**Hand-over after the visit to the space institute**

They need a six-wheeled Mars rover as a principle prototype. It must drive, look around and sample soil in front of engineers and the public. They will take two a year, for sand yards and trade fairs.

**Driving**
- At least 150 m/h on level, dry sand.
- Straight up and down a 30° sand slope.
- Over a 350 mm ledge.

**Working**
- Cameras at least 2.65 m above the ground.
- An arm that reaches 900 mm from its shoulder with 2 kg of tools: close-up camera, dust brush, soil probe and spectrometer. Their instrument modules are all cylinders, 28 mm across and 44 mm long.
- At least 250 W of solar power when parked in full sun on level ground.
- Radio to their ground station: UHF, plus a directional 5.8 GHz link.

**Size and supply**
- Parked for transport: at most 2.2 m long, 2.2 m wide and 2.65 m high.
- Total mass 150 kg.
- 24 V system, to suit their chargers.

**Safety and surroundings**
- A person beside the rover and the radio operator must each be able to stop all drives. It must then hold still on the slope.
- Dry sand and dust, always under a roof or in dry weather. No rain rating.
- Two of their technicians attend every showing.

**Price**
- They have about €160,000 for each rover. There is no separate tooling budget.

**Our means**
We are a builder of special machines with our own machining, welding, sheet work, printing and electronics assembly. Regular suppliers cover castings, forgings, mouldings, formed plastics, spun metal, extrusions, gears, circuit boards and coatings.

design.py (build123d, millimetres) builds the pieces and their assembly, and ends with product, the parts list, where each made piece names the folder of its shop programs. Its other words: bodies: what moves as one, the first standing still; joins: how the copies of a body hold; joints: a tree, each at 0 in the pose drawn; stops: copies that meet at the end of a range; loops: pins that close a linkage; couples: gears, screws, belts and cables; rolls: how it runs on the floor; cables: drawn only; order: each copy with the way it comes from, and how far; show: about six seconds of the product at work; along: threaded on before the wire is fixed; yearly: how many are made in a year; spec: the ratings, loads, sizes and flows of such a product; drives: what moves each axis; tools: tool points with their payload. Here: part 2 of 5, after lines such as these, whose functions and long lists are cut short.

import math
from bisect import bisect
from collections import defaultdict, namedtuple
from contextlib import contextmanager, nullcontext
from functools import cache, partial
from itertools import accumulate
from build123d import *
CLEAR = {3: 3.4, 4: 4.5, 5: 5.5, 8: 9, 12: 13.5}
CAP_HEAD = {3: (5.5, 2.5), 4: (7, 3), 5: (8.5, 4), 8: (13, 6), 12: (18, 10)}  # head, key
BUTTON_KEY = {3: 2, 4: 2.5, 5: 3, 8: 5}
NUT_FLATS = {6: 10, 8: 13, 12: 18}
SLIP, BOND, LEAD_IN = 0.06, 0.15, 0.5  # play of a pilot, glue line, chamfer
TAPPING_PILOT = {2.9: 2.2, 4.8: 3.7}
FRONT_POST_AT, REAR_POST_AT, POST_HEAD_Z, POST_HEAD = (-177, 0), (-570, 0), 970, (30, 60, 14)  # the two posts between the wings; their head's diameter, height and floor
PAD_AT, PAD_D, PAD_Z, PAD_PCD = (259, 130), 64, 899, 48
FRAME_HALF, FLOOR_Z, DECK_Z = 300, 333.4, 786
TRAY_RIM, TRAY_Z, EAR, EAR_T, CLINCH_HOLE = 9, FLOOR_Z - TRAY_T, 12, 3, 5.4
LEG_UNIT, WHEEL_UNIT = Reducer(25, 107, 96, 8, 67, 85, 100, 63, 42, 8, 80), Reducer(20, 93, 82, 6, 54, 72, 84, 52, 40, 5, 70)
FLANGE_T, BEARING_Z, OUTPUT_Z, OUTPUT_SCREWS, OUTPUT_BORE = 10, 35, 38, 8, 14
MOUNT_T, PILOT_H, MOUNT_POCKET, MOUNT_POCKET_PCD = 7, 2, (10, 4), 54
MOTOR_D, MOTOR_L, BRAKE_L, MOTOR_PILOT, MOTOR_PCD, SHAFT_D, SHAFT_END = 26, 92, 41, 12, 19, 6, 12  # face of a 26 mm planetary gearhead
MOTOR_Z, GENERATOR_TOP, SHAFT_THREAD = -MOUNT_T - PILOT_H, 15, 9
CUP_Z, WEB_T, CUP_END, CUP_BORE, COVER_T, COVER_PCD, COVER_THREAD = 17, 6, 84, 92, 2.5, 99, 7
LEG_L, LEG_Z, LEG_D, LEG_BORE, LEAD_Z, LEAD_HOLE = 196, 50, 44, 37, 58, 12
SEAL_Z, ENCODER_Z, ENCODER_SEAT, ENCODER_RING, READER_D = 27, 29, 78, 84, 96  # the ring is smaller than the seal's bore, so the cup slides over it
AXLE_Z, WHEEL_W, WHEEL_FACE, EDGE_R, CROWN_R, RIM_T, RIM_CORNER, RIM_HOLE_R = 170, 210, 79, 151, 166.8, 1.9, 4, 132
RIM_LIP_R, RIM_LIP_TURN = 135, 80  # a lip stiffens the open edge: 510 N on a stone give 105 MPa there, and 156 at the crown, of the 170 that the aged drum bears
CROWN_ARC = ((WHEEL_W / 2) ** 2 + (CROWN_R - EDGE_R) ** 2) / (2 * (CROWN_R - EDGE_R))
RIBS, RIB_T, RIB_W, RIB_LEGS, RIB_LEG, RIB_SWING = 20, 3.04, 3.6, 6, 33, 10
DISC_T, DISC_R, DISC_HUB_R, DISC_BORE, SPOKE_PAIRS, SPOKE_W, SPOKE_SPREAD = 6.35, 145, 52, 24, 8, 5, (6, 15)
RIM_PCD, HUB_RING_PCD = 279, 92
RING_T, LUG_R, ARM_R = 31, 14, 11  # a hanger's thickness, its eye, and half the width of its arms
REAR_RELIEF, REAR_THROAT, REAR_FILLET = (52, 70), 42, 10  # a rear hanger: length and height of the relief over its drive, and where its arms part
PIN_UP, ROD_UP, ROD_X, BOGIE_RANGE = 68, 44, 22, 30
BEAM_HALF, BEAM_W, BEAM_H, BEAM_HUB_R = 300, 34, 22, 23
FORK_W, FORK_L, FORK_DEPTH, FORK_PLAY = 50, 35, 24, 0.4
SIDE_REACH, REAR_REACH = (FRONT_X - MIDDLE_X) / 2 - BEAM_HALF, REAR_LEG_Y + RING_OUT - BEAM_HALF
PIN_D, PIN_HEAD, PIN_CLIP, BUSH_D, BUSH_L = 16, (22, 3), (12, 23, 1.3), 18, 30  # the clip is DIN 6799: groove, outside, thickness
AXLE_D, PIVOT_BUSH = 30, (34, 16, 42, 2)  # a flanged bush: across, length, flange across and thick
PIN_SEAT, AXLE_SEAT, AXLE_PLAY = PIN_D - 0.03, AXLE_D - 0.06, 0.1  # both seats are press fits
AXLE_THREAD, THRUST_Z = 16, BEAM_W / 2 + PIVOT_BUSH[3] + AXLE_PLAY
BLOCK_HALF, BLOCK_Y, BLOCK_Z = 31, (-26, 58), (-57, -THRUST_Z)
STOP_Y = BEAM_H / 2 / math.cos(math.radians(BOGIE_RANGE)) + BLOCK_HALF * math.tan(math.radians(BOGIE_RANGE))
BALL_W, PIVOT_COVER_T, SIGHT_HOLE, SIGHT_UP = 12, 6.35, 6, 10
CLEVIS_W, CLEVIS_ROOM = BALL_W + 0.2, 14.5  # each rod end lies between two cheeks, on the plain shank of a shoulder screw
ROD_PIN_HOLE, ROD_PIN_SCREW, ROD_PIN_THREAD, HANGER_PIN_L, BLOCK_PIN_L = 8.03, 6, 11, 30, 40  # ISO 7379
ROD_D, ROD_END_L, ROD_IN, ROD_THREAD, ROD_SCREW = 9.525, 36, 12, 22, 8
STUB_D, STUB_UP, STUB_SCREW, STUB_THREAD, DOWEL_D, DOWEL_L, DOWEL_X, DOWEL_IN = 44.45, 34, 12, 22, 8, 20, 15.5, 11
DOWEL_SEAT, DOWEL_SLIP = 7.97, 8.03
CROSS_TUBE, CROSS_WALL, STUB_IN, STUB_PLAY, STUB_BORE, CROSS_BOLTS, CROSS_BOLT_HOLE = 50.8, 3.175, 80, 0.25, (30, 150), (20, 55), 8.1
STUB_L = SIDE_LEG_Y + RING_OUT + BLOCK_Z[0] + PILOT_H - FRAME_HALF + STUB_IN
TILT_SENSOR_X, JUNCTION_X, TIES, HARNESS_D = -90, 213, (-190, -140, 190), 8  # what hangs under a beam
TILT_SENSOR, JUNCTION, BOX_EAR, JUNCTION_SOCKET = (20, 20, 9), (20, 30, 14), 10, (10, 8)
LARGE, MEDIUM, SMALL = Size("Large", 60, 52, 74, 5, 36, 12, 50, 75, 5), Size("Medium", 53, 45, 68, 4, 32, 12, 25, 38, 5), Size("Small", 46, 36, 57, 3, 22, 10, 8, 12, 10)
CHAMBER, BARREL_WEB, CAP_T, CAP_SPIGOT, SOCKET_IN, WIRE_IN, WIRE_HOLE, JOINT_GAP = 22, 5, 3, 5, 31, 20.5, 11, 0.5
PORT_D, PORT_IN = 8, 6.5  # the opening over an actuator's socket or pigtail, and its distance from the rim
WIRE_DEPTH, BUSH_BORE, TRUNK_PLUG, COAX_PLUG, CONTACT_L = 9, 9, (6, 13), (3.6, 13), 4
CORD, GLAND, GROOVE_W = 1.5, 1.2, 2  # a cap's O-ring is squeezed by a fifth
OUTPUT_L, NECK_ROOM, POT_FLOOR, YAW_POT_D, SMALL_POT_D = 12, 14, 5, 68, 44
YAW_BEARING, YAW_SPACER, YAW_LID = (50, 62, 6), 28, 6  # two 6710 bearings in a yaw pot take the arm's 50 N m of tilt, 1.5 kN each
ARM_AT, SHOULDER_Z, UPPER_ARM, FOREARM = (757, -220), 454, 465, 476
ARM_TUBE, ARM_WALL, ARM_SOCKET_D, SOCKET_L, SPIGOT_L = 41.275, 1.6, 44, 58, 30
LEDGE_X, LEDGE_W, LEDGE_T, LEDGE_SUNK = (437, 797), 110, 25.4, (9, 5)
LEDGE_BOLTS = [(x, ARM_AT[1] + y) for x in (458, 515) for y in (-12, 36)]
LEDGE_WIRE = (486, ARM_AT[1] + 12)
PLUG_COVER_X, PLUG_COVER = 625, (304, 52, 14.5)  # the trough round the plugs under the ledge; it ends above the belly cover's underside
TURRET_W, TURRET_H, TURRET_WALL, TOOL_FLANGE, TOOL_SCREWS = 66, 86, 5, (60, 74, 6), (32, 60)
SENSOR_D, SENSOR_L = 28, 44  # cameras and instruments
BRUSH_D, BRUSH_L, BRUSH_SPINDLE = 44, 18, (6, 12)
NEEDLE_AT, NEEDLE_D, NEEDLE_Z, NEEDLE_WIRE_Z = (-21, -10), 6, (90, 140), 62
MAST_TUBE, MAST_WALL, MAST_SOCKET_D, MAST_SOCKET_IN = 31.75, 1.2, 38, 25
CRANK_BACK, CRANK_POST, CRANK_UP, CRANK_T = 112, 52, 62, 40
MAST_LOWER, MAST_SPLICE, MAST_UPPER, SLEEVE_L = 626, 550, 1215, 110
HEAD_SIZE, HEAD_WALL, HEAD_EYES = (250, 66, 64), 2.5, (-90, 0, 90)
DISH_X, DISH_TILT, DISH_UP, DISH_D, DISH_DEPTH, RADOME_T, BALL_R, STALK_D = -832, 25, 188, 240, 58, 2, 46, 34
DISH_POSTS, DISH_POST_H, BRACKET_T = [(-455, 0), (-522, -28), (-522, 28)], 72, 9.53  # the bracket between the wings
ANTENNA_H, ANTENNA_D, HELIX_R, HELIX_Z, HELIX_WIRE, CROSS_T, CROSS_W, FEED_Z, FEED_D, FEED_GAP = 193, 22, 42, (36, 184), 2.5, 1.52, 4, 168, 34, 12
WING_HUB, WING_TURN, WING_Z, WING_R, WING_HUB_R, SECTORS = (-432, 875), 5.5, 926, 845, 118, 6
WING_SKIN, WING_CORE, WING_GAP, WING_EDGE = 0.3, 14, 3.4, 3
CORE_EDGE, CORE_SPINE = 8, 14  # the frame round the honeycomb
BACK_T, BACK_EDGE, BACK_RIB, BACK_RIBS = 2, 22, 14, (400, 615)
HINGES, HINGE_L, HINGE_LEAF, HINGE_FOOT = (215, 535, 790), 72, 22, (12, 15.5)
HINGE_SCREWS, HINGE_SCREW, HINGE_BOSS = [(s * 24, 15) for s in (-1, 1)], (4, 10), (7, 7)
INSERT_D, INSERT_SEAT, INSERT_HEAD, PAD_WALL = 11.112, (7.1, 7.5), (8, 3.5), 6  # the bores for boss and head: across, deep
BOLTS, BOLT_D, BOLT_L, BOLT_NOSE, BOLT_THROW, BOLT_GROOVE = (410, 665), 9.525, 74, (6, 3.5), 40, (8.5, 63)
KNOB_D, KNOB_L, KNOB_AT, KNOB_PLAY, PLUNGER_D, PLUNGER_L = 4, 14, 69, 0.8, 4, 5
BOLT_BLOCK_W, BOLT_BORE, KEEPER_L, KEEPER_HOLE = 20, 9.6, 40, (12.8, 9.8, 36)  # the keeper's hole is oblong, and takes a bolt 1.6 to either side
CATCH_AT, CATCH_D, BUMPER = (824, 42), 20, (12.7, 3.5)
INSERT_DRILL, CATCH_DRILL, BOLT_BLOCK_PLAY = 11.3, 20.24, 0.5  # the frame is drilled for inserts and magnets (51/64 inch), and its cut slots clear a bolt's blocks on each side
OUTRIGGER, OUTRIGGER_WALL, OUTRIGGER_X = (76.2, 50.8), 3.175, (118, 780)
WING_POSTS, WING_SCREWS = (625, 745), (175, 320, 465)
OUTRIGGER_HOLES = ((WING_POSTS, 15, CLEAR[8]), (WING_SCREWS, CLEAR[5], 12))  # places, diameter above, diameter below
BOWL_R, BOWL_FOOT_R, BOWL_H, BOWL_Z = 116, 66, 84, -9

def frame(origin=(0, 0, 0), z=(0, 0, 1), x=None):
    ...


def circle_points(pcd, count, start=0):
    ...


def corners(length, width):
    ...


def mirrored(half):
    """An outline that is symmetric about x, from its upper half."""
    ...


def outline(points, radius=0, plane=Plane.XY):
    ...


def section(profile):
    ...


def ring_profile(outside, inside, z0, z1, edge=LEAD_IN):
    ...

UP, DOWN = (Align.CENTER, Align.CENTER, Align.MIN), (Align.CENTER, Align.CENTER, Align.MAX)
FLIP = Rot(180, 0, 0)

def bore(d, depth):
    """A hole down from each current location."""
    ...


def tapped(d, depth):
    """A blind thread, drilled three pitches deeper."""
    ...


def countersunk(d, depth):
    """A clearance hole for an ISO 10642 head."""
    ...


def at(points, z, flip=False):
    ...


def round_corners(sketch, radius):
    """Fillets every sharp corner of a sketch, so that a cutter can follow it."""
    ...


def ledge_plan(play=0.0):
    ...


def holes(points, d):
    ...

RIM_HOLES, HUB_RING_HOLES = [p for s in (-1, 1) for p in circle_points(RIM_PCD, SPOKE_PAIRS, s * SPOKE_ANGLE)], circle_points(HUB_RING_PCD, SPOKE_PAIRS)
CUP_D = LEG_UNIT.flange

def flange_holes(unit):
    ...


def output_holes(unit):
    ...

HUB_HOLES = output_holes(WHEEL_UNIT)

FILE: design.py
def rim_line(out):
    """The rim's inside (out = 0) or outside (out = RIM_T), from its flange at z = 0: arcs as (start, a point between, end)."""
    centre, arc, corner = (CROWN_R - CROWN_ARC, WHEEL_W / 2), CROWN_ARC - RIM_T, RIM_T + RIM_CORNER
    foot = math.asin((corner - centre[1]) / (arc - RIM_CORNER))

    def on(middle, radius, angle):
        return middle[0] + (radius + out) * math.cos(angle), middle[1] + (radius + out) * math.sin(angle)
    knee = (centre[0] + (arc - RIM_CORNER) * math.cos(foot), corner)
    heel, turn = (knee[0], WHEEL_W - corner), math.radians(RIM_LIP_TURN)
    return [[on(middle, radius, a) for a in (start, (start + end) / 2, end)]
            for middle, radius, start, end in ((knee, RIM_CORNER, -math.pi / 2, foot), (centre, arc, foot, -foot), (heel, RIM_CORNER, -foot, turn))]


def rim_lip(out):
    """The free end of that line."""
    (r, z), turn = rim_line(out)[-1][-1], math.radians(RIM_LIP_TURN)
    depth = rim_line(0)[-1][-1][0] - RIM_LIP_R
    return r - depth, z + depth / math.tan(turn)


def make_rim():
    with BuildPart() as part:
        with BuildSketch(Plane.XZ):
            with BuildLine():
                inside, outside = rim_line(0), rim_line(RIM_T)
                for arc in inside + outside:
                    ThreePointArc(*arc)
                Polyline(inside[0][0], (RIM_HOLE_R, RIM_T), (RIM_HOLE_R, 0), outside[0][0])
                Polyline(inside[-1][-1], rim_lip(0), rim_lip(RIM_T), outside[-1][-1])
            make_face()
        revolve(axis=Axis.Z)
        with at(RIM_HOLES, RIM_T):
            bore(CLINCH_HOLE, RIM_T)
    return part.part


def rib_zigzag(stretch=1.0):
    """The outline of a tread rib, x across the wheel."""
    line = [((k - RIB_LEGS / 2) * RIB_LEG * stretch, RIB_SWING * (-1) ** k) for k in range(RIB_LEGS + 1)]
    half = RIB_W / 2 * math.hypot(1, 2 * RIB_SWING / RIB_LEG)
    return [(x, y - half) for x, y in line] + [(x, y + half) for x, y in reversed(line)]


def make_tread_rib():
    """Drawn as rolled, from annealed sheet. It is laid on filler foil, and steel bands draw its corners down by 0.4 onto the drum and hold it in the furnace."""
    with BuildPart() as part:
        with BuildSketch(Plane.XZ):
            with Locations((0, -CROWN_ARC)):
                Circle(CROWN_ARC + RIB_T)
                Circle(CROWN_ARC, mode=Mode.SUBTRACT)
        extrude(amount=2 * RIB_SWING, both=True)
        with BuildPart(mode=Mode.INTERSECT):
            for z in (-30, 10):
                add(Pos(0, 0, z) * outline(rib_zigzag((CROWN_ARC + z) / (CROWN_ARC - 4))).face())
            loft(ruled=True)
    return part.part


def make_spoke_disc():
    (near, far), pad = SPOKE_SPREAD, RIM_HOLES[0][0]
    with BuildPart() as part:
        with BuildSketch():
            Circle(DISC_R)
            Circle(RIM_PCD / 2, mode=Mode.SUBTRACT)
            Circle(DISC_HUB_R)
            with PolarLocations(0, SPOKE_PAIRS):
                for s in (-1, 1):
                    add(outline([(DISC_HUB_R - 5, s * near - SPOKE_W / 2), (pad, s * far - SPOKE_W / 2), (pad, s * far + SPOKE_W / 2), (DISC_HUB_R - 5, s * near + SPOKE_W / 2)]))
            with PolarLocations(pad, SPOKE_PAIRS):
                SlotCenterToCenter(2 * far, 2 * SPOKE_W, rotation=90)
            with PolarLocations(0, 4):
                SlotArc(Edge.make_circle(35, start_angle=20, end_angle=70), 6.5, mode=Mode.SUBTRACT)
            Circle(DISC_BORE / 2, mode=Mode.SUBTRACT)
            holes(HUB_HOLES, CLEAR[5])
            holes(RIM_HOLES, CLEAR[4])
            holes(HUB_RING_HOLES, 4)
        extrude(amount=DISC_T)
    return part.part


# ================================================================ bogies
LEVER_TOP, ROD_EYE_R = PIN_UP + ROD_UP, 9


def lever_holes(reach):
    holes([(reach, PIN_UP)], BUSH_D)
    holes([(reach - ROD_X, LEVER_TOP)], ROD_PIN_HOLE)


def slot_plan(start, width, side=1):
    """A fork's slot, open toward +x, or mirrored."""
    with BuildSketch() as plan:
        with Locations((side * (start + 30), 0)):
            RectangleRounded(60, width, 5)
    return plan.sketch


def make_side_hanger():
    """The ring at a leg's top with its upright lever; x points to the bogie's pivot."""
    eye = SIDE_REACH - ROD_X + ROD_EYE_R
    with BuildPart() as part:
        with BuildSketch() as lever:
            Circle(CUP_D / 2)
            add(outline([(-ARM_R, 0), (SIDE_REACH - 8, 0), (SIDE_REACH + LUG_R, PIN_UP - 6), (SIDE_REACH + LUG_R, PIN_UP + LUG_R), (eye, PIN_UP + LUG_R),
                         (eye, LEVER_TOP + ARM_R), (-ARM_R, LEVER_TOP + ARM_R)]))
            round_corners(lever, 6.5)
            lever_holes(SIDE_REACH)
            Circle(LEG_UNIT.mount / 2, mode=Mode.SUBTRACT)
            holes(flange_holes(LEG_UNIT), 5)
        extrude(amount=RING_T / 2, both=True)
        extrude(Plane.XZ.offset(CLEVIS_ROOM - LEVER_TOP) * slot_plan(-2 * ARM_R, CLEVIS_W), -ROD_UP, mode=Mode.SUBTRACT)
    return part.part


def rear_lever_plan():
    """It rises from the ring and reaches inboard over the leg's drive."""
    half, eye, foot, (relief, apex) = RING_T / 2, REAR_REACH - ROD_X, LEG_UNIT.pcd / 2, REAR_RELIEF
    with BuildSketch() as lever:
        add(outline([(-half, foot), (half, foot), (half, apex), (relief, PIN_UP - ARM_R), (REAR_REACH, PIN_UP - ARM_R), (REAR_REACH, PIN_UP + ARM_R), (REAR_THROAT, PIN_UP + ARM_R),
                     (REAR_THROAT, LEVER_TOP - ROD_EYE_R), (eye, LEVER_TOP - ROD_EYE_R), (eye, LEVER_TOP + ROD_EYE_R), (-half, LEVER_TOP + ROD_EYE_R)]))
        with Locations((REAR_REACH, PIN_UP)):
            Circle(LUG_R)
        fillet([v for v in lever.vertices() if v.Y > foot + 1 and not math.isclose(v.X, eye)], REAR_FILLET)
        with Locations((eye, LEVER_TOP)):
            Circle(ROD_EYE_R)
        lever_holes(REAR_REACH)
    return lever.sketch


def make_rear_hanger():
    """Ring and lever from one billet, square to each other; x points to the bogie's pivot. On the slope 141 and 51 N m give 39 MPa in the neck between them."""
    with BuildPart() as part:
        with BuildSketch(Plane.YZ) as ring:
            Circle(CUP_D / 2)
            Rectangle(PIN_UP, RING_T, align=(Align.MIN, Align.CENTER))
            fillet(ring.vertices().group_by(Axis.X)[-2], 6.5)
            Circle(LEG_UNIT.mount / 2, mode=Mode.SUBTRACT)
            holes(flange_holes(LEG_UNIT), 5)
        extrude(amount=RING_T / 2, both=True)
        extrude(rear_lever_plan(), RING_T / 2, both=True)
        extrude(Plane.XZ.offset(CLEVIS_ROOM - LEVER_TOP) * slot_plan(REAR_REACH - ROD_X - CLEVIS_ROOM, CLEVIS_W), -ROD_UP, mode=Mode.SUBTRACT)
    return part.part


def box_screws(size):
    return [(s * (size[0] + BOX_EAR) / 2, 0) for s in (-1, 1)]


BOX_SCREWS = [x + dx for x, size in ((-JUNCTION_X, JUNCTION), (TILT_SENSOR_X, TILT_SENSOR), (JUNCTION_X, JUNCTION)) for dx, _ in box_screws(size)]


def make_beam():
    with BuildPart() as part:
        with BuildSketch() as bar:
            Rectangle(2 * BEAM_HALF, BEAM_H)
            Circle(BEAM_HUB_R)
            with GridLocations(2 * BEAM_HALF, 0, 2, 1):
                Circle(LUG_R)
            round_corners(bar, 12)
            Circle(PIVOT_BUSH[0] / 2, mode=Mode.SUBTRACT)
            holes([(-BEAM_HALF, 0), (BEAM_HALF, 0)], PIN_SEAT)
        extrude(amount=FORK_W / 2, both=True)
        with Locations(Pos(0, 0, BEAM_W / 2), FLIP * Pos(0, 0, BEAM_W / 2)):
            Box(2 * (BEAM_HALF - FORK_L), 4 * BEAM_HUB_R, FORK_W, align=UP, mode=Mode.SUBTRACT)
        for side in (-1, 1):
            extrude(Plane.XZ * slot_plan(BEAM_HALF - FORK_DEPTH, RING_T + FORK_PLAY, side), BEAM_H, both=True, mode=Mode.SUBTRACT)
        with Locations(*(frame((x, -BEAM_H / 2, 0), (0, -1, 0)) for x in BOX_SCREWS)):
            tapped(3, COVER_THREAD)
    return part.part


DOWELS = [(-DOWEL_X, STUB_UP), (DOWEL_X, STUB_UP)]
ROD_HOLES = [(-ROD_X, ROD_UP), (ROD_X, ROD_UP)]
BLOCK_PIN_IN = math.ceil(BLOCK_PIN_L - PIVOT_COVER_T)


def make_pivot_block():
    """It holds the beam's axle and both rods; the corners of its boss stop the beam."""
    with BuildPart() as part:
        with BuildSketch(Plane.XY.offset(BLOCK_Z[0])):
            with Locations((0, sum(BLOCK_Y) / 2)):
                RectangleRounded(2 * BLOCK_HALF, BLOCK_Y[1] - BLOCK_Y[0], 8)
        extrude(amount=THRUST_Z - BLOCK_Z[0])
        with Locations((0, STOP_Y, BLOCK_Z[1])):
            Box(100, 100, 50, align=(Align.CENTER, Align.MAX, Align.MIN), mode=Mode.SUBTRACT)
        for side in (-1, 1):
            extrude(Plane.XZ * slot_plan(ROD_X - CLEVIS_ROOM, CLEVIS_W, side), -BLOCK_Y[1], mode=Mode.SUBTRACT)
        with Locations((0, 0, BLOCK_Z[1])):
            bore(AXLE_SEAT, BLOCK_Z[1] - BLOCK_Z[0])
        with at(ROD_HOLES, THRUST_Z):
            bore(ROD_PIN_HOLE, BLOCK_PIN_IN + 0.5)
            bore(round(ROD_PIN_HOLE - 0.3, 1), BLOCK_PIN_IN + 1.5)
            tapped(ROD_PIN_SCREW, BLOCK_PIN_IN + ROD_PIN_THREAD + 2)
        with at([(0, STUB_UP)], BLOCK_Z[0], True):
            bore(STUB_D + 0.1, PILOT_H)
        with at([(0, STUB_UP)], THRUST_Z):
            bore(CAP_HEAD[STUB_SCREW][0] + 2, THRUST_Z - BLOCK_Z[1])
            bore(CLEAR[STUB_SCREW], THRUST_Z - BLOCK_Z[0])
        with at(DOWELS, BLOCK_Z[0] + PILOT_H, True):
            bore(DOWEL_SEAT, DOWEL_IN + 1)
            bore(DOWEL_D - 0.3, DOWEL_IN + 2)
    return part.part


AXLE_PROFILE, AXLE_BORE = ring_profile(AXLE_D, 0, BLOCK_Z[0] + PILOT_H + 0.5, THRUST_Z, 0.8), (16, 44)


def make_pivot_axle():
    """A plain pin, with no shoulder to start a crack; the cover ties its outer end to the block."""
    with BuildPart() as part:
        revolve(section(AXLE_PROFILE), Axis.Z)
        with Locations((0, 0, THRUST_Z)):
            tapped(8, AXLE_THREAD)
        with Locations(Pos(0, 0, AXLE_PROFILE[0][1]) * FLIP):
            bore(*AXLE_BORE)
    return part.part


def make_pivot_cover():
    with BuildPart() as part:
        with BuildSketch() as plate:
            with Locations((0, ROD_UP / 2 - 2)):
                Rectangle(2 * BLOCK_HALF, ROD_UP + 30)
            chamfer(plate.vertices(), 7)
            holes([(0, 0), *ROD_HOLES], CLEAR[8])
            holes([(s * ROD_X, SIGHT_UP) for s in (-1, 1)], SIGHT_HOLE)
        extrude(amount=PIVOT_COVER_T)
    return part.part


ROD_L = BEAM_HALF - 2 * (ROD_END_L - ROD_IN)
ROD_PROFILE = [(0, 0), (ROD_SCREW / 2, 0, 0.9), (ROD_SCREW / 2, ROD_THREAD), (ROD_D / 2, ROD_THREAD + 1), (ROD_D / 2, ROD_L - ROD_THREAD - 1), (ROD_SCREW / 2, ROD_L - ROD_THREAD),
               (ROD_SCREW / 2, ROD_L, 0.9), (0, ROD_L)]
STUB_PROFILE = [(0, 0), ((STUB_D - STUB_PLAY) / 2, 0, 1), ((STUB_D - STUB_PLAY) / 2, STUB_IN + 2), (STUB_D / 2, STUB_IN + 3), (STUB_D / 2, STUB_L, LEAD_IN), (0, STUB_L)]


def make_tie_rod():
    with BuildPart() as part:
        revolve(section(ROD_PROFILE), Axis.Z)
    return part.part


def make_pivot_stub():
    with BuildPart() as part:
        revolve(section(STUB_PROFILE), Axis.Z)
        with Locations((0, 0, STUB_L)):
            tapped(STUB_SCREW, STUB_THREAD)
        with at([(x, 0) for x, _ in DOWELS], STUB_L):
            bore(DOWEL_SLIP, DOWEL_L - DOWEL_IN + 1)
            bore(DOWEL_D - 0.3, DOWEL_L - DOWEL_IN + 2)
        with Locations(FLIP):
            bore(*STUB_BORE)
        with Locations(*(frame((0, STUB_D / 2, STUB_IN - z), (0, 1, 0)) for z in CROSS_BOLTS)):
            bore(CROSS_BOLT_HOLE, STUB_D)
    return part.part


# ================================================================ barrel joints of arm and mast: z along the joint, 0 at its seam, +x toward the link
def actuator_half(size):
    return size.half - CHAMBER - BARREL_WEB


def actuator_holes(size):
    return circle_points(size.pcd, 4, 45)


def port(size, centre=(0, 0)):
    return centre[0] + PORT_IN - size.case / 2, centre[1]


def socket_z(size):
    return size.half - SOCKET_IN


def neck_l(size, barrel):
    """From the barrel's axis to the seam of the yaw joint under it."""
    return barrel.barrel / 2 + NECK_ROOM + OUTPUT_L


PILOT_RELIEF = 0.8


def barrel_profile(size):
    web, r, end = actuator_half(size), size.barrel / 2, size.half - CAP_T
    return [(size.case / 2 + PILOT_RELIEF, JOINT_GAP, LEAD_IN), (r, JOINT_GAP, LEAD_IN), (r, end, 0.3), (r - 3, end, LEAD_IN), (r - 3, web + BARREL_WEB), (size.hollow / 2 + 1, web + BARREL_WEB), (size.hollow / 2 + 1, web),
            ((size.case + SLIP) / 2, web), ((size.case + SLIP) / 2, web - 3.5, 0.3), (size.case / 2 + PILOT_RELIEF, web - 3.5)]


def make_barrel(size):
    with BuildPart() as part:
        revolve(section(barrel_profile(size)), Axis.Z)
        with at(actuator_holes(size), actuator_half(size) + BARREL_WEB):
            bore(CLEAR[size.screw], BARREL_WEB)
        with at([port(size)], actuator_half(size) + BARREL_WEB):
            bore(PORT_D, BARREL_WEB)
        with Locations(frame((size.barrel / 2, 0, size.half - WIRE_IN), (1, 0, 0))):
            bore(WIRE_HOLE, WIRE_DEPTH)
    return part.part


def cap_profile(size):
    r, seat = size.barrel / 2, size.half - CAP_T
    return [(0, seat - CAP_SPIGOT), (r - 3.08, seat - CAP_SPIGOT, 0.3), (r - 3.08, seat), (r, seat, 0.6), (r, size.half, 1.2), (0, size.half)]


def groove(size):
    """Bottom diameter and middle of the O-ring's groove in a cap."""
    return size.barrel - 6 - 2 * GLAND, size.half - CAP_T - 2.7


def make_cap(size):
    """It sits on an O-ring, and a blade in its seam lifts it off."""
    d, z = groove(size)
    with BuildPart() as part:
        revolve(section(cap_profile(size)), Axis.Z)
        revolve(section(ring_profile(size.barrel, d, z - GROOVE_W / 2, z + GROOVE_W / 2, 0)), Axis.Z, mode=Mode.SUBTRACT)
    return part.part


# Sockets and necks: z along the link from the barrel's axis, which lies along y
def cope_end(d, size):
    return math.sqrt(size.barrel ** 2 - d ** 2) / 2 - 0.3


def cope(size):
    Cylinder(size.barrel / 2, 2 * size.barrel, rotation=(90, 0, 0), mode=Mode.SUBTRACT)


def arm_socket_profile(size):
    foot, spigot = cope_end(ARM_SOCKET_D, size), (ARM_TUBE - BOND) / 2 - ARM_WALL
    return [(17, foot), (ARM_SOCKET_D / 2, foot), (ARM_SOCKET_D / 2, SOCKET_L, 0.8), (spigot, SOCKET_L), (spigot, SOCKET_L + SPIGOT_L, LEAD_IN), (17, SOCKET_L + SPIGOT_L)]


def mast_socket_profile(size):
    foot, seat = cope_end(MAST_SOCKET_D, size), (MAST_TUBE + BOND) / 2
    return [(15, foot), (MAST_SOCKET_D / 2, foot), (MAST_SOCKET_D / 2, SOCKET_L, 1), (seat, SOCKET_L, LEAD_IN), (seat, SOCKET_L - MAST_SOCKET_IN), (15, SOCKET_L - MAST_SOCKET_IN)]


def neck_profile(size, barrel):
    """The neck of arm and mast goes on as a lid over its pot, and as a journal in the pot's two bearings."""
    d, end, seat = size.case + 8, neck_l(size, barrel), (size.case + SLIP) / 2
    foot, mouth = cope_end(d, barrel), [(d / 2, end, LEAD_IN), (seat, end, LEAD_IN)]
    if size is MEDIUM:
        journal, lid = (YAW_BEARING[0] - SLIP) / 2, end + YAW_LID
        tip = lid + JOINT_GAP + 2 * YAW_BEARING[2] + YAW_SPACER
        mouth = [(d / 2, end), (YAW_POT_D / 2, lid - 1), (YAW_POT_D / 2, lid), (d / 2, lid), (d / 2, lid + JOINT_GAP), (journal, lid + JOINT_GAP), (journal, tip, LEAD_IN),
                 (seat + PILOT_RELIEF, tip), (seat + PILOT_RELIEF, end + 0.5), (seat, end + 0.5, 0.3)]
    return [(seat - 1.5, foot), (d / 2, foot), *mouth, (seat, end - OUTPUT_L), (seat - 1.5, end - OUTPUT_L)]


def make_arm_socket(size):
    with BuildPart() as part:
        revolve(section(arm_socket_profile(size)), Axis.Z)
        cope(size)
    return part.part


def make_mast_socket(size):
    with BuildPart() as part:
        revolve(section(mast_socket_profile(size)), Axis.Z)
        cope(size)
    return part.part


def radial_places(d, z):
    """Four screws into the rim of an actuator's output."""
    return [frame((x, y, z), (x, y, 0)) for x, y in circle_points(d, 4, 45)]


def make_neck(size, barrel):
    with BuildPart() as part:
        revolve(section(neck_profile(size, barrel)), Axis.Z)
        cope(barrel)
        with Locations(*radial_places(size.case + 8, neck_l(size, barrel) - OUTPUT_L / 2)):
            bore(CLEAR[size.screw], 6)
    return part.part


def pot_top(size):
    return POT_FLOOR + 2 * actuator_half(size) - OUTPUT_L - JOINT_GAP - YAW_LID * (size is MEDIUM)


def pot_profile(size, d, skirt=0):
    """The cup that holds a yaw actuator's case, its floor on z = 0; a skirt takes the mast tube."""
    top, seat, case = pot_top(size), (MAST_TUBE + BOND) / 2, size.case / 2 + 0.1
    below = [(6, 0), (seat, 0), (seat, -skirt, LEAD_IN), (MAST_SOCKET_D / 2, -skirt, 1), (MAST_SOCKET_D / 2, -3), (d / 2, 0)] if skirt else [(6, 0), (d / 2, 0, LEAD_IN)]
    mouth = [(case, top, LEAD_IN)]
    if size is MEDIUM:
        bearing, shoulder = YAW_BEARING[1] / 2 - 0.01, top - 2 * YAW_BEARING[2] - YAW_SPACER
        mouth = [(bearing, top, LEAD_IN), (bearing, shoulder), (bearing - 2, shoulder), (bearing - 2, shoulder - 2), (case, shoulder - 2, LEAD_IN)]
    return [*below, (d / 2, top, LEAD_IN), *mouth, (case, POT_FLOOR), (6, POT_FLOOR)]


YAW_SPACER_PROFILE = ring_profile(YAW_BEARING[1] - 0.15, YAW_BEARING[1] - 4, 0, YAW_SPACER)


def make_yaw_spacer():
    with BuildPart() as part:
        revolve(section(YAW_SPACER_PROFILE), Axis.Z)
    return part.part


def make_pot(size, d, skirt=0):
    with BuildPart() as part:
        revolve(section(pot_profile(size, d, skirt)), Axis.Z)
        with at(actuator_holes(size), POT_FLOOR):
            bore(CLEAR[size.screw], POT_FLOOR)
        with at([port(size)], POT_FLOOR):
            bore(PORT_D, POT_FLOOR)
        if skirt:
            with Locations(*radial_places(MAST_SOCKET_D, -skirt / 2)):
                bore(CLEAR[3], 5)
    return part.part


def yaw_rise(size, barrel):
    """From a pot's underside to the axis of the barrel above it."""
    return POT_FLOOR + 2 * actuator_half(size) + NECK_ROOM + barrel.barrel / 2


def make_tube(d, wall, length, screwed=False):
    with BuildPart() as part:
        revolve(section(ring_profile(d, d - 2 * wall, 0, length, 0)), Axis.Z)
        if screwed:
            with Locations(*radial_places(d, length - MAST_SOCKET_IN / 2)):
                bore(TAPPING_PILOT[2.9], 3)
    return part.part


TUBE_START = SOCKET_L - MAST_SOCKET_IN

TUBES = {"Upper arm tube": (ARM_TUBE, ARM_WALL, UPPER_ARM - 2 * SOCKET_L), "Forearm tube": (ARM_TUBE, ARM_WALL, FOREARM - 2 * SOCKET_L),
         "Lower mast tube": (MAST_TUBE, MAST_WALL, MAST_LOWER - CRANK_BACK + MAST_SOCKET_IN - TUBE_START), "Middle mast tube": (MAST_TUBE, MAST_WALL, MAST_SPLICE - 2 - TUBE_START),
         "Upper mast tube": (MAST_TUBE, MAST_WALL, MAST_UPPER - MAST_SPLICE - 2, True)}
SLEEVE_PROFILE = [(15, -2), ((MAST_TUBE + BOND) / 2, -2), ((MAST_TUBE + BOND) / 2, -SLEEVE_L / 2, LEAD_IN), (MAST_SOCKET_D / 2, -SLEEVE_L / 2, 1),
                  (MAST_SOCKET_D / 2, SLEEVE_L / 2, 1), ((MAST_TUBE + BOND) / 2, SLEEVE_L / 2, LEAD_IN), ((MAST_TUBE + BOND) / 2, 2), (15, 2)]
ARM_POT_Z = SHOULDER_Z - yaw_rise(MEDIUM, LARGE)


def make_mast_sleeve():
    with BuildPart() as part:
        revolve(section(SLEEVE_PROFILE), Axis.Z)
    return part.part


CRANK_WAY = CRANK_BACK - CRANK_POST + 14


def make_mast_crank():
    """It lifts the lower mast link over the deck: origin on the pitch axis, x along the link, y up."""
    half, post = CRANK_T / 2, CRANK_BACK - CRANK_POST
    with BuildPart() as part:
        with BuildSketch() as side:
            add(outline([(0, -half), (CRANK_BACK, -half), (CRANK_BACK, CRANK_UP + half), (post, CRANK_UP + half), (post, half), (0, half)]))
            fillet([v for v in side.vertices() if v.X > 0 and v.X < CRANK_BACK or v.Y < 0 < v.X], 8)
            Circle(LARGE.barrel / 2, mode=Mode.SUBTRACT)
        extrude(amount=half, both=True)
        with Locations(frame((CRANK_BACK, CRANK_UP, 0), (1, 0, 0))):
            bore(MAST_TUBE + BOND, MAST_SOCKET_IN)
            bore(20, CRANK_POST - 5)
        with Locations(frame((CRANK_WAY, -half, 0), (0, -1, 0))):
            bore(18, CRANK_UP + half + 5)
        with Locations(frame((0, 0, 6), (-1, 0, 0))):
            bore(20, CRANK_WAY + 5)
    return part.part


PLUG_COVER_HOLES = corners(278, 62)


def make_plug_cover():
    """It keeps sand off the plugs under the arm's foot; its flange lies on z = 0."""
    length, width, depth = PLUG_COVER
    with BuildPart() as part:
        with BuildSketch():
            RectangleRounded(length + 8, width + 20, 6)
        extrude(amount=-COVER_T)
        with BuildSketch():
            RectangleRounded(length, width, 6)
        extrude(amount=-depth)
        with BuildSketch():
            RectangleRounded(length - 2 * COVER_T, width - 2 * COVER_T, 6 - COVER_T)
        extrude(amount=COVER_T - depth, mode=Mode.SUBTRACT)
        with at(PLUG_COVER_HOLES, -COVER_T, True):
            countersunk(3, COVER_T)
    return part.part


def make_arm_ledge():
    with BuildPart() as part:
        extrude(Pos(0, 0, FLOOR_Z) * ledge_plan(), -LEDGE_T)
        with at([ARM_AT], FLOOR_Z):
            bore(YAW_POT_D + 0.1, FLOOR_Z - ARM_POT_Z)
        with at([ARM_AT, LEDGE_WIRE], FLOOR_Z):
            bore(14, LEDGE_T)
        with at([port(MEDIUM, ARM_AT)], FLOOR_Z):
            bore(PORT_D, LEDGE_T)
        for points, screw, sunk in ((LEDGE_BOLTS, 8, LEDGE_SUNK[0]), ([(ARM_AT[0] + x, ARM_AT[1] + y) for x, y in actuator_holes(MEDIUM)], MEDIUM.screw, LEDGE_SUNK[1])):
            with at(points, FLOOR_Z - LEDGE_T, True):
                bore(CLEAR[screw], LEDGE_T)
                bore(CAP_HEAD[screw][0] + 1, sunk)
        with at([(PLUG_COVER_X + x, ARM_AT[1] + y) for x, y in PLUG_COVER_HOLES], FLOOR_Z - LEDGE_T, True):
            tapped(3, COVER_THREAD)
    return part.part


# ================================================================ turret: its block hangs from z = 0; each tool stands along z on one of its four faces
TOOL_HOLES, TURRET_COVER_HOLES = corners(*TOOL_SCREWS), corners(TURRET_W - 9, TURRET_W - 9)
TOOL_FACES = [frame((x, y, -TURRET_H / 2), (x, y, 0), (-y, x, 0)) for x, y in circle_points(TURRET_W, 4)]
TOOL_REACH = {"Imager barrel": 114, "Brush drum": 74, "Probe housing": 116, "Spectrometer head": 104}
TOOL_FACE = {name: TOOL_REACH[name] + proud for name, proud in zip(TOOL_REACH, (-2, -10, 2, -2))}  # optics lie back; the probe's face and the bristles stand out


def make_turret_block():
    with BuildPart() as part:
        with BuildSketch():
            RectangleRounded(TURRET_W, TURRET_W, 3)
        extrude(amount=-TURRET_H)
        with BuildSketch(Plane.XY.offset(-TURRET_H)):
            RectangleRounded(TURRET_W - 2 * TURRET_WALL, TURRET_W - 2 * TURRET_WALL, 10)
        extrude(amount=TURRET_H - TURRET_WALL, mode=Mode.SUBTRACT)
        bore(LEAD_HOLE, TURRET_WALL)
        with at([port(SMALL)], 0):
            bore(PORT_D, TURRET_WALL)
        with at(actuator_holes(SMALL), 0):
            bore(CLEAR[SMALL.screw], TURRET_WALL)
        with Locations(*TOOL_FACES):
            bore(20, TURRET_WALL)
            with Locations(*TOOL_HOLES):
                bore(3, TURRET_WALL)
        with at(TURRET_COVER_HOLES, -TURRET_H, True):
            tapped(3, COVER_THREAD)
    return part.part


def make_turret_cover():
    """It closes the block from below, over the plugs."""
    with BuildPart() as part:
        with BuildSketch():
            RectangleRounded(TURRET_W, TURRET_W, 3)
        extrude(amount=-COVER_T)
        with at(TURRET_COVER_HOLES, -COVER_T, True):
            countersunk(3, COVER_T)
    return part.part


def tool_flange():
    with BuildSketch() as flange:
        RectangleRounded(*TOOL_FLANGE[:2], 4)
        holes(TOOL_HOLES, CLEAR[3])
    return flange.sketch


def sensor_seat(name):
    """The seat of an instrument in a tool's tip, and the way for its lead."""
    with Locations((0, 0, TOOL_REACH[name])):
        bore(SENSOR_D + BOND, SENSOR_L + TOOL_REACH[name] - TOOL_FACE[name])
        bore(22, TOOL_REACH[name])


def make_imager_barrel():
    tip = TOOL_REACH["Imager barrel"]
    with BuildPart() as part:
        extrude(tool_flange(), TOOL_FLANGE[2])
        revolve(section([(0, 0), (25, 0), (25, 13, 1), (20, 13), (20, tip - 16), (26, tip - 13), (26, tip, 1.5), (0, tip)]), Axis.Z)
        sensor_seat("Imager barrel")
    return part.part


def make_brush_drum():
    tip = TOOL_REACH["Brush drum"]
    with BuildPart() as part:
        extrude(tool_flange(), TOOL_FLANGE[2])
        revolve(section([(0, 0), (23, 0), (23, tip - 22), (28, tip - 20), (28, tip, 2), (0, tip)]), Axis.Z)
        sensor_seat("Brush drum")
        with Locations((0, 0, tip)):
            bore(BRUSH_D + 4, tip - TOOL_FACE["Brush drum"])
    return part.part


def make_probe_housing():
    tip = TOOL_REACH["Probe housing"]
    with BuildPart() as part:
        extrude(tool_flange(), TOOL_FLANGE[2])
        Cylinder(19, tip, align=UP)
        with BuildSketch(Plane.XY.offset(48)):
            with Locations((0, 4)):
                RectangleRounded(44, 36, 4)
        extrude(amount=tip - 58)
        with at([NEEDLE_AT], tip):
            Cylinder(NEEDLE_D / 2 + 2.5, tip - 48, align=DOWN)
            bore(NEEDLE_D + BOND, tip - NEEDLE_Z[0])
            bore(4, tip - NEEDLE_WIRE_Z + 3)
        with Locations(frame((*NEEDLE_AT, NEEDLE_WIRE_Z), (*NEEDLE_AT, 0))):
            bore(5, math.hypot(*NEEDLE_AT))
        sensor_seat("Probe housing")
    return part.part


def make_spectrometer_head():
    tip = TOOL_REACH["Spectrometer head"]
    with BuildPart() as part:
        extrude(tool_flange(), TOOL_FLANGE[2])
        Cylinder(20, tip - 20, align=UP)
        with BuildSketch(Plane.XY.offset(tip - 40)):
            RectangleRounded(72, 44, 3)
        extrude(amount=28)
        Cylinder(17, tip, align=UP)
        sensor_seat("Spectrometer head")
    return part.part


# ================================================================ camera head: x across, y forward, z up from the socket's shoulder
HEAD_Z, HEAD_OFFSET = MAST_SOCKET_IN + HEAD_SIZE[2] / 2, 2 * socket_z(SMALL)
HEAD_SCREWS = corners(HEAD_SIZE[0] - 14, HEAD_SIZE[2] - 14)
HEAD_BACK = frame((HEAD_OFFSET, -HEAD_SIZE[1] / 2, HEAD_Z), (0, -1, 0), (1, 0, 0))


def make_head_case():
    length, depth, height = HEAD_SIZE
    with BuildPart() as part:
        with BuildSketch(Plane(HEAD_BACK)):
            RectangleRounded(length, height, 10)
        extrude(amount=-depth)
        with BuildSketch(Plane(HEAD_BACK)):
            RectangleRounded(length - 2 * HEAD_WALL, height - 2 * HEAD_WALL, 10 - HEAD_WALL)
            with Locations(*HEAD_SCREWS):
                Circle(5.5, mode=Mode.SUBTRACT)
        extrude(amount=HEAD_WALL - depth, mode=Mode.SUBTRACT)
        with Locations(*head_eyes()):
            Cylinder(SENSOR_D / 2 + 4, SENSOR_L + 3, align=DOWN)
            bore(SENSOR_D + BOND, SENSOR_L)
            bore(20, SENSOR_L + 3)
        with Locations(*(HEAD_BACK * Pos(x, y) for x, y in HEAD_SCREWS)):
            bore(TAPPING_PILOT[2.9], 14)
        Cylinder(MAST_TUBE / 2, MAST_SOCKET_IN + HEAD_WALL, align=UP)
        Cylinder(11, MAST_SOCKET_IN + HEAD_WALL, align=UP, mode=Mode.SUBTRACT)
    return part.part


def head_eyes():
    return [HEAD_BACK * Pos(x, 0, -HEAD_SIZE[1] - 22) * FLIP for x in HEAD_EYES]


def make_head_cover():
    with BuildPart() as part:
        with BuildSketch():
            RectangleRounded(HEAD_SIZE[0], HEAD_SIZE[2], 10)
            holes(HEAD_SCREWS, CLEAR[3])
        extrude(amount=CROSS_T)
    return part.part


# ================================================================ dish: a ball joint in two halves, z along the elevation axis, +x toward neck or stalk
BALL_NECK, BALL_WAY = BALL_R + OUTPUT_L + 2, 24


def make_ball_half(fixed):
    """The fixed half stands on the azimuth actuator; the other carries the stalk."""
    web, reach = actuator_half(SMALL), BALL_NECK if fixed else DISH_UP - DISH_D / 2 + 14
    across = SMALL.case + 8 if fixed else STALK_D
    with BuildPart() as part:
        Sphere(BALL_R)
        with Locations(frame(z=(1, 0, 0))):
            Cylinder(across / 2, reach, align=UP)
        with Locations((0, 0, JOINT_GAP)):
            bore(2 * BALL_R + 1.2, BALL_R + 1)
        with BuildPart(mode=Mode.SUBTRACT):
            Sphere(BALL_R - 3)
            with Locations((0, 0, web)):
                Box(2 * BALL_R, 2 * BALL_R, 4, align=UP, mode=Mode.SUBTRACT)
        with Locations(frame((reach, 0, 0), (1, 0, 0))):
            bore(STALK_D - 8, reach - BALL_R + 8)
            if fixed:
                bore(SMALL.case + 0.3, OUTPUT_L)
                with Locations(*radial_places(across, -OUTPUT_L / 2)):
                    bore(CLEAR[3], 6)
        with Locations((0, 0, web + 4)):
            bore(12, 4)
        with BuildSketch(Plane.XY.offset(web)):  # the leads are laid into this slot, already plugged in
            with Locations(((port(SMALL)[0] + BALL_WAY) / 2, 0)):
                SlotCenterToCenter(BALL_WAY - port(SMALL)[0], PORT_D)
        extrude(amount=4, mode=Mode.SUBTRACT)
        with at(actuator_holes(SMALL), BALL_R):
            bore(6.5, BALL_R - web - 4)
            bore(CLEAR[3], BALL_R - web)
    return part.part


def make_dish_drum():
    """z is the way it looks; the stalk enters at -x."""
    r, half = DISH_D / 2, DISH_DEPTH / 2
    with BuildPart() as part:
        revolve(section([(0, -half), (r, -half, 6), (r, half), (r - 1.5, half), (r - 1.5, half - RADOME_T), (r - 4, half - RADOME_T), (r - 4, -half + 3, 4), (0, -half + 3)]), Axis.Z)
        with Locations(frame((-r + 1, 0, 0), (-1, 0, 0))):
            Cylinder(STALK_D / 2 + 3, 16, align=DOWN)
        with Locations(frame((-r, 0, 0), (-1, 0, 0))):
            bore(STALK_D + 2 * BOND, 14)
            bore(20, 20)
    return part.part


def make_radome():
    with BuildPart() as part:
        Cylinder(DISH_D / 2 - 1.5 - BOND, RADOME_T, align=UP)
    return part.part


def make_dish_bracket():
    with BuildPart() as part:
        with BuildSketch():
            add(outline(mirrored([(DISH_X - 28, 28), (DISH_POSTS[1][0] + 15, 46), (DISH_POSTS[0][0] + 16, 20)]), 12))
            holes([*DISH_POSTS, REAR_POST_AT], CLEAR[8])
            holes([(DISH_X, 0)], 10)
            holes([port(SMALL, (DISH_X, 0))], PORT_D)
            holes([(DISH_X + x, y) for x, y in actuator_holes(SMALL)], CLEAR[3])
        extrude(amount=BRACKET_T)
    return part.part


# ================================================================ helix antenna
ANTENNA_PROFILE = [(8, 0), (PAD_D / 2 + 1, 0), (PAD_D / 2 + 1, 12, 1), (17, 12), (17, HELIX_Z[0]), (ANTENNA_D / 2, HELIX_Z[0]), (ANTENNA_D / 2, FEED_Z, LEAD_IN), (8, FEED_Z)]
FEED_PROFILE = [(0, FEED_Z - 8), (7.9, FEED_Z - 8, LEAD_IN), (7.9, FEED_Z), (FEED_D / 2, FEED_Z, 1), (FEED_D / 2, HELIX_Z[1]), (4, HELIX_Z[1]), (4, ANTENNA_H - 4),
                (FEED_D / 2, ANTENNA_H - 4), (FEED_D / 2, ANTENNA_H, 1), (0, ANTENNA_H)]
HELIX_PITCH, HELIX_OVER = 2 * (HELIX_Z[1] - HELIX_Z[0]), 4


def make_antenna_post():
    with BuildPart() as part:
        revolve(section(ANTENNA_PROFILE), Axis.Z)
        with at(circle_points(PAD_PCD, 3), 12):
            bore(CLEAR[3], 12)
    return part.part


def make_antenna_cross():
    """It joins the four wires at their far end from the feed."""
    with BuildPart() as part:
        with BuildSketch():
            Rectangle(2 * HELIX_R - HELIX_WIRE, CROSS_W)
            Rectangle(CROSS_W, 2 * HELIX_R - HELIX_WIRE)
            Circle(HELIX_R - HELIX_WIRE / 2 - 0.05, mode=Mode.INTERSECT)
            Circle(ANTENNA_D / 2 + 4)
            Circle((ANTENNA_D + BOND) / 2, mode=Mode.SUBTRACT)
        extrude(amount=CROSS_T)
    return part.part


def make_feed_arm():
    """Each wire has its own, from its own terminal of the feed."""
    with BuildPart() as part:
        with BuildSketch():
            with Locations((FEED_GAP / 2, 0)):
                Rectangle(HELIX_R, CROSS_W, align=(Align.MIN, Align.CENTER))
            Circle(HELIX_R - HELIX_WIRE / 2 - 0.05, mode=Mode.INTERSECT)
        extrude(amount=CROSS_T)
    return part.part


def make_helix_wire():
    with BuildPart() as part:
        with BuildLine():
            path = Helix(HELIX_PITCH, HELIX_PITCH / 2 + 2 * HELIX_OVER, HELIX_R)
        with BuildSketch(Plane(path @ 0, z_dir=path % 0)):
            Circle(HELIX_WIRE / 2)
        sweep(is_frenet=True)
    return part.part


# ================================================================ wings
SECTOR = 360 / SECTORS


def sector(inset=0, at_rim=0):
    """A panel's outline, set in along its straight edges and at its arcs."""
    apex = (WING_EDGE + inset) / math.sin(math.radians(SECTOR / 2))
    with BuildSketch() as face:
        Circle(WING_R - at_rim)
        Circle(WING_HUB_R + at_rim, mode=Mode.SUBTRACT)
        add(outline([(apex, 0), *((apex + WING_R, s * WING_R * math.tan(math.radians(SECTOR / 2))) for s in (-1, 1))]), mode=Mode.INTERSECT)
    return face.sketch


def on_edge(edge, places, points):
    """Points given along a fold and in from it, repeated at places along the edge 1 or -1 of a panel."""
    c, s = math.cos(math.radians(SECTOR / 2)), math.sin(math.radians(SECTOR / 2))
    return [((r + x) * c + y * s, edge * ((r + x) * s - y * c)) for r in places for x, y in points]


HINGE_HOLES, CATCH_HOLES = ([p for edge in (-1, 1) for p in on_edge(edge, *spots)] for spots in ((HINGES, HINGE_SCREWS), ([0], [CATCH_AT])))


def bay(edge, play=0.0):
    """The room for the honeycomb on one side of the spine. The frame is solid round the inserts and the magnet, and on edge -1 round the bolts."""
    pads = [(r - HINGE_L / 2, r + HINGE_L / 2 if r < HINGES[-1] else WING_R, HINGE_SCREWS[0][1] + INSERT_D / 2 + PAD_WALL) for r in HINGES]
    pads += [(CATCH_AT[0] - CATCH_D / 2 - PAD_WALL, WING_R, CATCH_AT[1] + CATCH_D / 2 + PAD_WALL)]
    pads += [(r - BOLT_BLOCK_W / 2 - PAD_WALL, r + BOLT_BLOCK_W / 2 + PAD_WALL, WING_EDGE + BOLT_L + 1 + PAD_WALL) for r in BOLTS if edge < 0]
    with BuildSketch() as room:
        add(sector(CORE_EDGE + play, CORE_EDGE + play))
        with Locations((0, edge * (CORE_SPINE / 2 + play + WING_R / 2))):
            Rectangle(2 * WING_R, WING_R, mode=Mode.INTERSECT)
        for start, end, depth in pads:
            add(outline(on_edge(edge, [0], [(start - play, 0), (end + play, 0), (end + play, depth + play), (start - play, depth + play)])), mode=Mode.SUBTRACT)
    return room.sketch


def make_wing_core():
    with BuildPart() as part:
        with BuildSketch():
            add(sector())
            for edge in (-1, 1):
                add(bay(edge), mode=Mode.SUBTRACT)
            with Locations(*on_edge(-1, BOLTS, [(0, WING_EDGE + BOLT_L / 2)])):
                Rectangle(BOLT_BLOCK_W + 2 * BOLT_BLOCK_PLAY, BOLT_L + 2, rotation=-SECTOR / 2, mode=Mode.SUBTRACT)
            holes(HINGE_HOLES, INSERT_DRILL)
            holes(CATCH_HOLES, CATCH_DRILL)
            holes([(x, 0) for x in WING_SCREWS], TAPPING_PILOT[4.8])
        extrude(amount=WING_CORE)
    return part.part


def make_honeycomb(edge):
    with BuildPart() as part:
        extrude(bay(edge, 0.5), WING_CORE)
    return part.part


def make_wing_skin(root=False, latch=False):
    with BuildPart() as part:
        with BuildSketch():
            add(sector())
            if root:
                holes([(x, 0) for x in WING_SCREWS], CLEAR[5])
            holes(HINGE_HOLES, INSERT_HEAD[0] + 0.4)
            if root or latch:
                with Locations(*on_edge(-1, BOLTS, [(0, WING_EDGE + KNOB_AT - BOLT_THROW / 2)])):
                    SlotCenterToCenter(BOLT_THROW, KNOB_D + 2, rotation=90 - SECTOR / 2, mode=Mode.SUBTRACT)
        extrude(amount=WING_SKIN)
    return part.part


def make_back_frame():
    """The raised border and ribs on the top panel's back."""
    with BuildPart() as part:
        with BuildSketch():
            add(sector())
            with BuildSketch(mode=Mode.SUBTRACT):
                add(sector(BACK_EDGE, BACK_EDGE))
                Rectangle(2 * WING_R, BACK_RIB, mode=Mode.SUBTRACT)
                with Locations(*((x, 0) for x in BACK_RIBS)):
                    Rectangle(BACK_RIB, 2 * WING_R, mode=Mode.SUBTRACT)
            holes(on_edge(1, HINGES, HINGE_SCREWS), INSERT_HEAD[0] + 0.4)
        extrude(amount=BACK_T)
    return part.part


INSERT_PROFILE = ring_profile(INSERT_D, CLEAR[HINGE_SCREW[0]], 0, WING_CORE, 0.3)
BOLT_PROFILE = [(0, 0), (BOLT_NOSE[0] / 2, 0), (BOLT_D / 2, BOLT_NOSE[1]), (BOLT_D / 2, BOLT_L, LEAD_IN), (0, BOLT_L)]
KNOB_SEAT, PLUNGER_SEAT, PLUNGER_AT = KNOB_D - 0.03, PLUNGER_D - 0.03, BOLT_GROOVE[1] - BOLT_THROW


def make_hinge_insert():
    """Bonded between the skins, it takes the screw's preload off the plastic frame. The leaf lies at z = 0."""
    with BuildPart() as part:
        revolve(section(INSERT_PROFILE), Axis.Z)
        with Locations(FLIP):
            bore(*INSERT_SEAT)
        with Locations((0, 0, WING_CORE)):
            bore(*INSERT_HEAD)
    return part.part


def make_wing_bolt():
    """Its nose is at z = 0. Once it is shot, the plunger's ball drops into its groove."""
    d, z = BOLT_GROOVE
    with BuildPart() as part:
        revolve(section(BOLT_PROFILE), Axis.Z)
        revolve(section(ring_profile(BOLT_D + 1, d, z - GROOVE_W / 2, z + GROOVE_W / 2, 0)), Axis.Z, mode=Mode.SUBTRACT)
        with Locations(frame((BOLT_D / 2, 0, KNOB_AT), (1, 0, 0))):
            bore(KNOB_SEAT, BOLT_D)
    return part.part


def knob_slot():
    with BuildSketch() as slot:
        with Locations((0, KNOB_AT - BOLT_THROW / 2)):
            SlotOverall(BOLT_THROW + KNOB_D, KNOB_D + KNOB_PLAY, rotation=90)
    return slot.sketch


def make_bolt_housing():
    """It is bonded between the skins: y runs in from the panel's edge, and z to its back. The ends of its slot stop the bolt."""
    with BuildPart() as part:
        Box(BOLT_BLOCK_W, BOLT_L, WING_CORE, align=(Align.CENTER, Align.MIN, Align.CENTER))
        with Locations(frame(z=(0, -1, 0))):
            bore(BOLT_BORE, BOLT_L)
        extrude(knob_slot(), WING_CORE, mode=Mode.SUBTRACT)
        with Locations(frame((BOLT_BLOCK_W / 2, PLUNGER_AT, 0), (1, 0, 0))):
            bore(PLUNGER_SEAT, BOLT_BLOCK_W / 2)
    return part.part


def keeper_mouth():
    with BuildSketch(Plane.XZ) as mouth:
        SlotOverall(*KEEPER_HOLE[:2])
    return mouth.sketch


def make_keeper():
    with BuildPart() as part:
        Box(BOLT_BLOCK_W, KEEPER_L, WING_CORE, align=(Align.CENTER, Align.MIN, Align.CENTER))
        extrude(keeper_mouth(), -KEEPER_HOLE[2], mode=Mode.SUBTRACT)
    return part.part


def make_outrigger():
    (width, height), (start, end) = OUTRIGGER, OUTRIGGER_X
    with BuildPart() as part:
        with BuildSketch(Plane.YZ.offset(start)):
            with Locations((0, -height / 2)):
                Rectangle(width, height)
                Rectangle(width - 2 * OUTRIGGER_WALL, height - 2 * OUTRIGGER_WALL, mode=Mode.SUBTRACT)
        extrude(amount=end - start)
        for places, top, bottom in OUTRIGGER_HOLES:
            with at([(x, 0) for x in places], 0):
                bore(top, OUTRIGGER_WALL)
            with at([(x, 0) for x in places], -height, True):
                bore(bottom, OUTRIGGER_WALL)
    return part.part


def make_hub_bowl():
    (width, height), start, wall = OUTRIGGER, OUTRIGGER_X[0], 3

    def bowl(inset):
        return section([(0, BOWL_Z - BOWL_H + inset), (BOWL_FOOT_R - inset / 2, BOWL_Z - BOWL_H + inset, 8), (BOWL_R - 28 - inset, BOWL_Z - 34), (BOWL_R - 6 - 1.6 * inset, BOWL_Z - 10),
                        (BOWL_R - 6 - 2 * inset, BOWL_Z), (0, BOWL_Z)])
    with BuildPart() as part:
        revolve(bowl(0), Axis.Z)
        revolve(section(ring_profile(2 * BOWL_R, 2 * BOWL_R - 30, BOWL_Z - 10, BOWL_Z, 2)), Axis.Z)
        with Locations((start - 25, 0, -height / 2 - 4)):
            Box(50, width, height - 8)
        with Locations((start, 0, 0)):
            Box(20, width + 2 * BOND, height + 10, align=(Align.MIN, Align.CENTER, Align.MAX), mode=Mode.SUBTRACT)
        with Locations((start + 15, 0, -height / 2 - 3)):
            Box(40, width - 2 * OUTRIGGER_WALL - 2 * BOND, height - 2 * OUTRIGGER_WALL - 2 * BOND - 6)
        revolve(bowl(wall), Axis.Z, mode=Mode.SUBTRACT)
        with Locations((start, 0, -height / 2 - 3)):
            Box(110, width - 16, height - 22, mode=Mode.SUBTRACT)
    return part.part


# ================================================================ bought parts, modelled simply
def make_screw(kind, d, length):
    with BuildPart() as part:
        tip = 0.12 * d
        shank = [(0, -length), (d / 2, -length, tip)]
        if kind == "ISO4762":
            key, top = CAP_HEAD[d][1], d
            head = [(d / 2, 0), (CAP_HEAD[d][0] / 2, 0), (CAP_HEAD[d][0] / 2, top, 0.1 * d)]
        elif kind == "TAPPING":
            shank, key, top = [(0, -length), (0.1 * d, -length), (d / 2, 0.8 * d - length)], 0.4 * d, 0.83 * d
            head = [(d / 2, 0), (0.95 * d, 0), (0.95 * d, 0.48 * d), (0.63 * d, top)]
        elif kind == "ISO10642":
            key, top = BUTTON_KEY[d], 0
            head = [(d / 2, -0.62 * d), (1.12 * d, 0)]
        else:
            key, top = BUTTON_KEY[d], 0.55 * d
            head = [(d / 2, 0), (0.95 * d, 0), (0.95 * d, 0.08 * d), (0.8 * d, 0.32 * d), (0.42 * d, top)]
        revolve(section([*shank, *head, (0, top)]), Axis.Z)
        with BuildSketch(Plane.XY.offset(top)):
            RegularPolygon(key / 2, 6, major_radius=False)
        extrude(amount=-0.45 * d, mode=Mode.SUBTRACT)
    return part.part


def make_shoulder_screw(length):
    with BuildPart() as part:
        revolve(section([(0, -length - ROD_PIN_THREAD), (ROD_PIN_SCREW / 2, -length - ROD_PIN_THREAD, 0.6), (ROD_PIN_SCREW / 2, -length), (3.99, -length, 0.2), (3.99, 0), (6.5, 0),
                         (6.5, 5.5, 0.6), (0, 5.5)]), Axis.Z)
        with BuildSketch(Plane.XY.offset(5.5)):
            RegularPolygon(2, 6, major_radius=False)
        extrude(amount=-3.3, mode=Mode.SUBTRACT)
    return part.part


CLIP_Z = -FORK_W - 0.1 - PIN_CLIP[2]
PIN_PROFILE = [(0, CLIP_Z - 3), (PIN_D / 2, CLIP_Z - 3, 1), (PIN_D / 2, CLIP_Z), (PIN_CLIP[0] / 2, CLIP_Z), (PIN_CLIP[0] / 2, -FORK_W - 0.05), (PIN_D / 2, -FORK_W - 0.05),
               (PIN_D / 2, 0), (PIN_HEAD[0] / 2, 0), (PIN_HEAD[0] / 2, PIN_HEAD[1], 1), (0, PIN_HEAD[1])]


def make_pin_clip():
    groove, outside, thickness = PIN_CLIP
    with BuildPart() as part:
        with BuildSketch():
            Circle(outside / 2)
            Circle(groove / 2, mode=Mode.SUBTRACT)
            Rectangle(outside, 0.85 * groove, align=(Align.MIN, Align.CENTER), mode=Mode.SUBTRACT)
        extrude(amount=thickness)
    return part.part


def make_nut(d, height, collar=0):
    with BuildPart() as part:
        with BuildSketch():
            RegularPolygon(NUT_FLATS[d] / 2, 6, major_radius=False)
        extrude(amount=height)
        Cylinder(0.47 * NUT_FLATS[d], height + collar, align=UP)
        Cylinder(d / 2, height + collar, align=UP, mode=Mode.SUBTRACT)
    return part.part


def make_o_ring(size):
    with BuildPart() as part:
        Torus((groove(size)[0] + CORD) / 2, CORD / 2)
    return part.part


def make_round(profile):
    with BuildPart() as part:
        revolve(section(profile), Axis.Z)
    return part.part


def make_ring(outside, inside, z0, z1):
    return make_round(ring_profile(outside, inside, z0, z1, 0))


def make_circular_spline(unit):
    teeth, pilot, flange = unit.spline / 2 - 1.4, unit.spline / 2, unit.flange / 2
    with BuildPart() as part:
        revolve(section([(teeth, -PILOT_H), (pilot, -PILOT_H), (pilot, 0), (flange, 0, LEAD_IN), (flange, FLANGE_T, LEAD_IN), (teeth, FLANGE_T)]), Axis.Z)
        with at(flange_holes(unit), FLANGE_T):
            bore(CLEAR[5], FLANGE_T)
    return part.part


def outer_race_profile(unit):
    r, inside = unit.race / 2, unit.spline / 2 + 1
    end = [(r, ENCODER_Z, 1), (ENCODER_SEAT / 2, ENCODER_Z), (ENCODER_SEAT / 2, BEARING_Z, LEAD_IN)] if unit is LEG_UNIT else [(r, BEARING_Z, 1)]
    return [(inside, FLANGE_T), (r, FLANGE_T), *end, (inside, BEARING_Z), (inside, 30), (inside + 3, 27), (inside, 24)]


def flexspline_profile(unit):
    r = unit.spline / 2 - 1.6
    return [(r - 0.7, 0), (r, 0), (r, 23), (OUTPUT_BORE / 2, 23), (OUTPUT_BORE / 2, 21), (r - 0.7, 21)]


OUTPUT_THREAD = 12


def make_output_flange(unit):
    r = unit.spline / 2 + 0.8
    with BuildPart() as part:
        revolve(section([(OUTPUT_BORE / 2, 23), (r, 23), (r, 24.2), (r + 2.8, 27), (r, 29.8), (r, BEARING_Z), (unit.output / 2, BEARING_Z), (unit.output / 2, OUTPUT_Z, LEAD_IN),
                         (OUTPUT_BORE / 2, OUTPUT_Z)]), Axis.Z)
        with at(output_holes(unit), OUTPUT_Z):
            bore(unit.output_screw, OUTPUT_THREAD)
    return part.part


def shaft_section(play=0.0):
    with BuildSketch() as flatted:
        Circle((SHAFT_D + play) / 2)
        with Locations((SHAFT_D - 0.5 + play / 2, 0)):
            Rectangle(SHAFT_D, SHAFT_D, mode=Mode.SUBTRACT)
    return flatted.sketch


def make_wave_generator(unit):
    """The shaft's flat drives it; a screw, reached through the output's bore, draws it onto the shaft's end."""
    r = unit.spline / 2 - 2.4
    with BuildPart() as part:
        revolve(section([(CLEAR[3] / 2, 0.5), (r, 0.5), (r, 8.5), (10, 8.5), (10, GENERATOR_TOP), (CLEAR[3] / 2, GENERATOR_TOP)]), Axis.Z)
        extrude(shaft_section(0.02), SHAFT_END, mode=Mode.SUBTRACT)
    return part.part


def make_motor_shaft():
    with BuildPart() as part:
        Cylinder(SHAFT_D / 2, 24.5, align=DOWN)
        extrude(shaft_section(), SHAFT_END)
        with Locations((0, 0, SHAFT_END)):
            bore(3, SHAFT_THREAD)
    return part.part
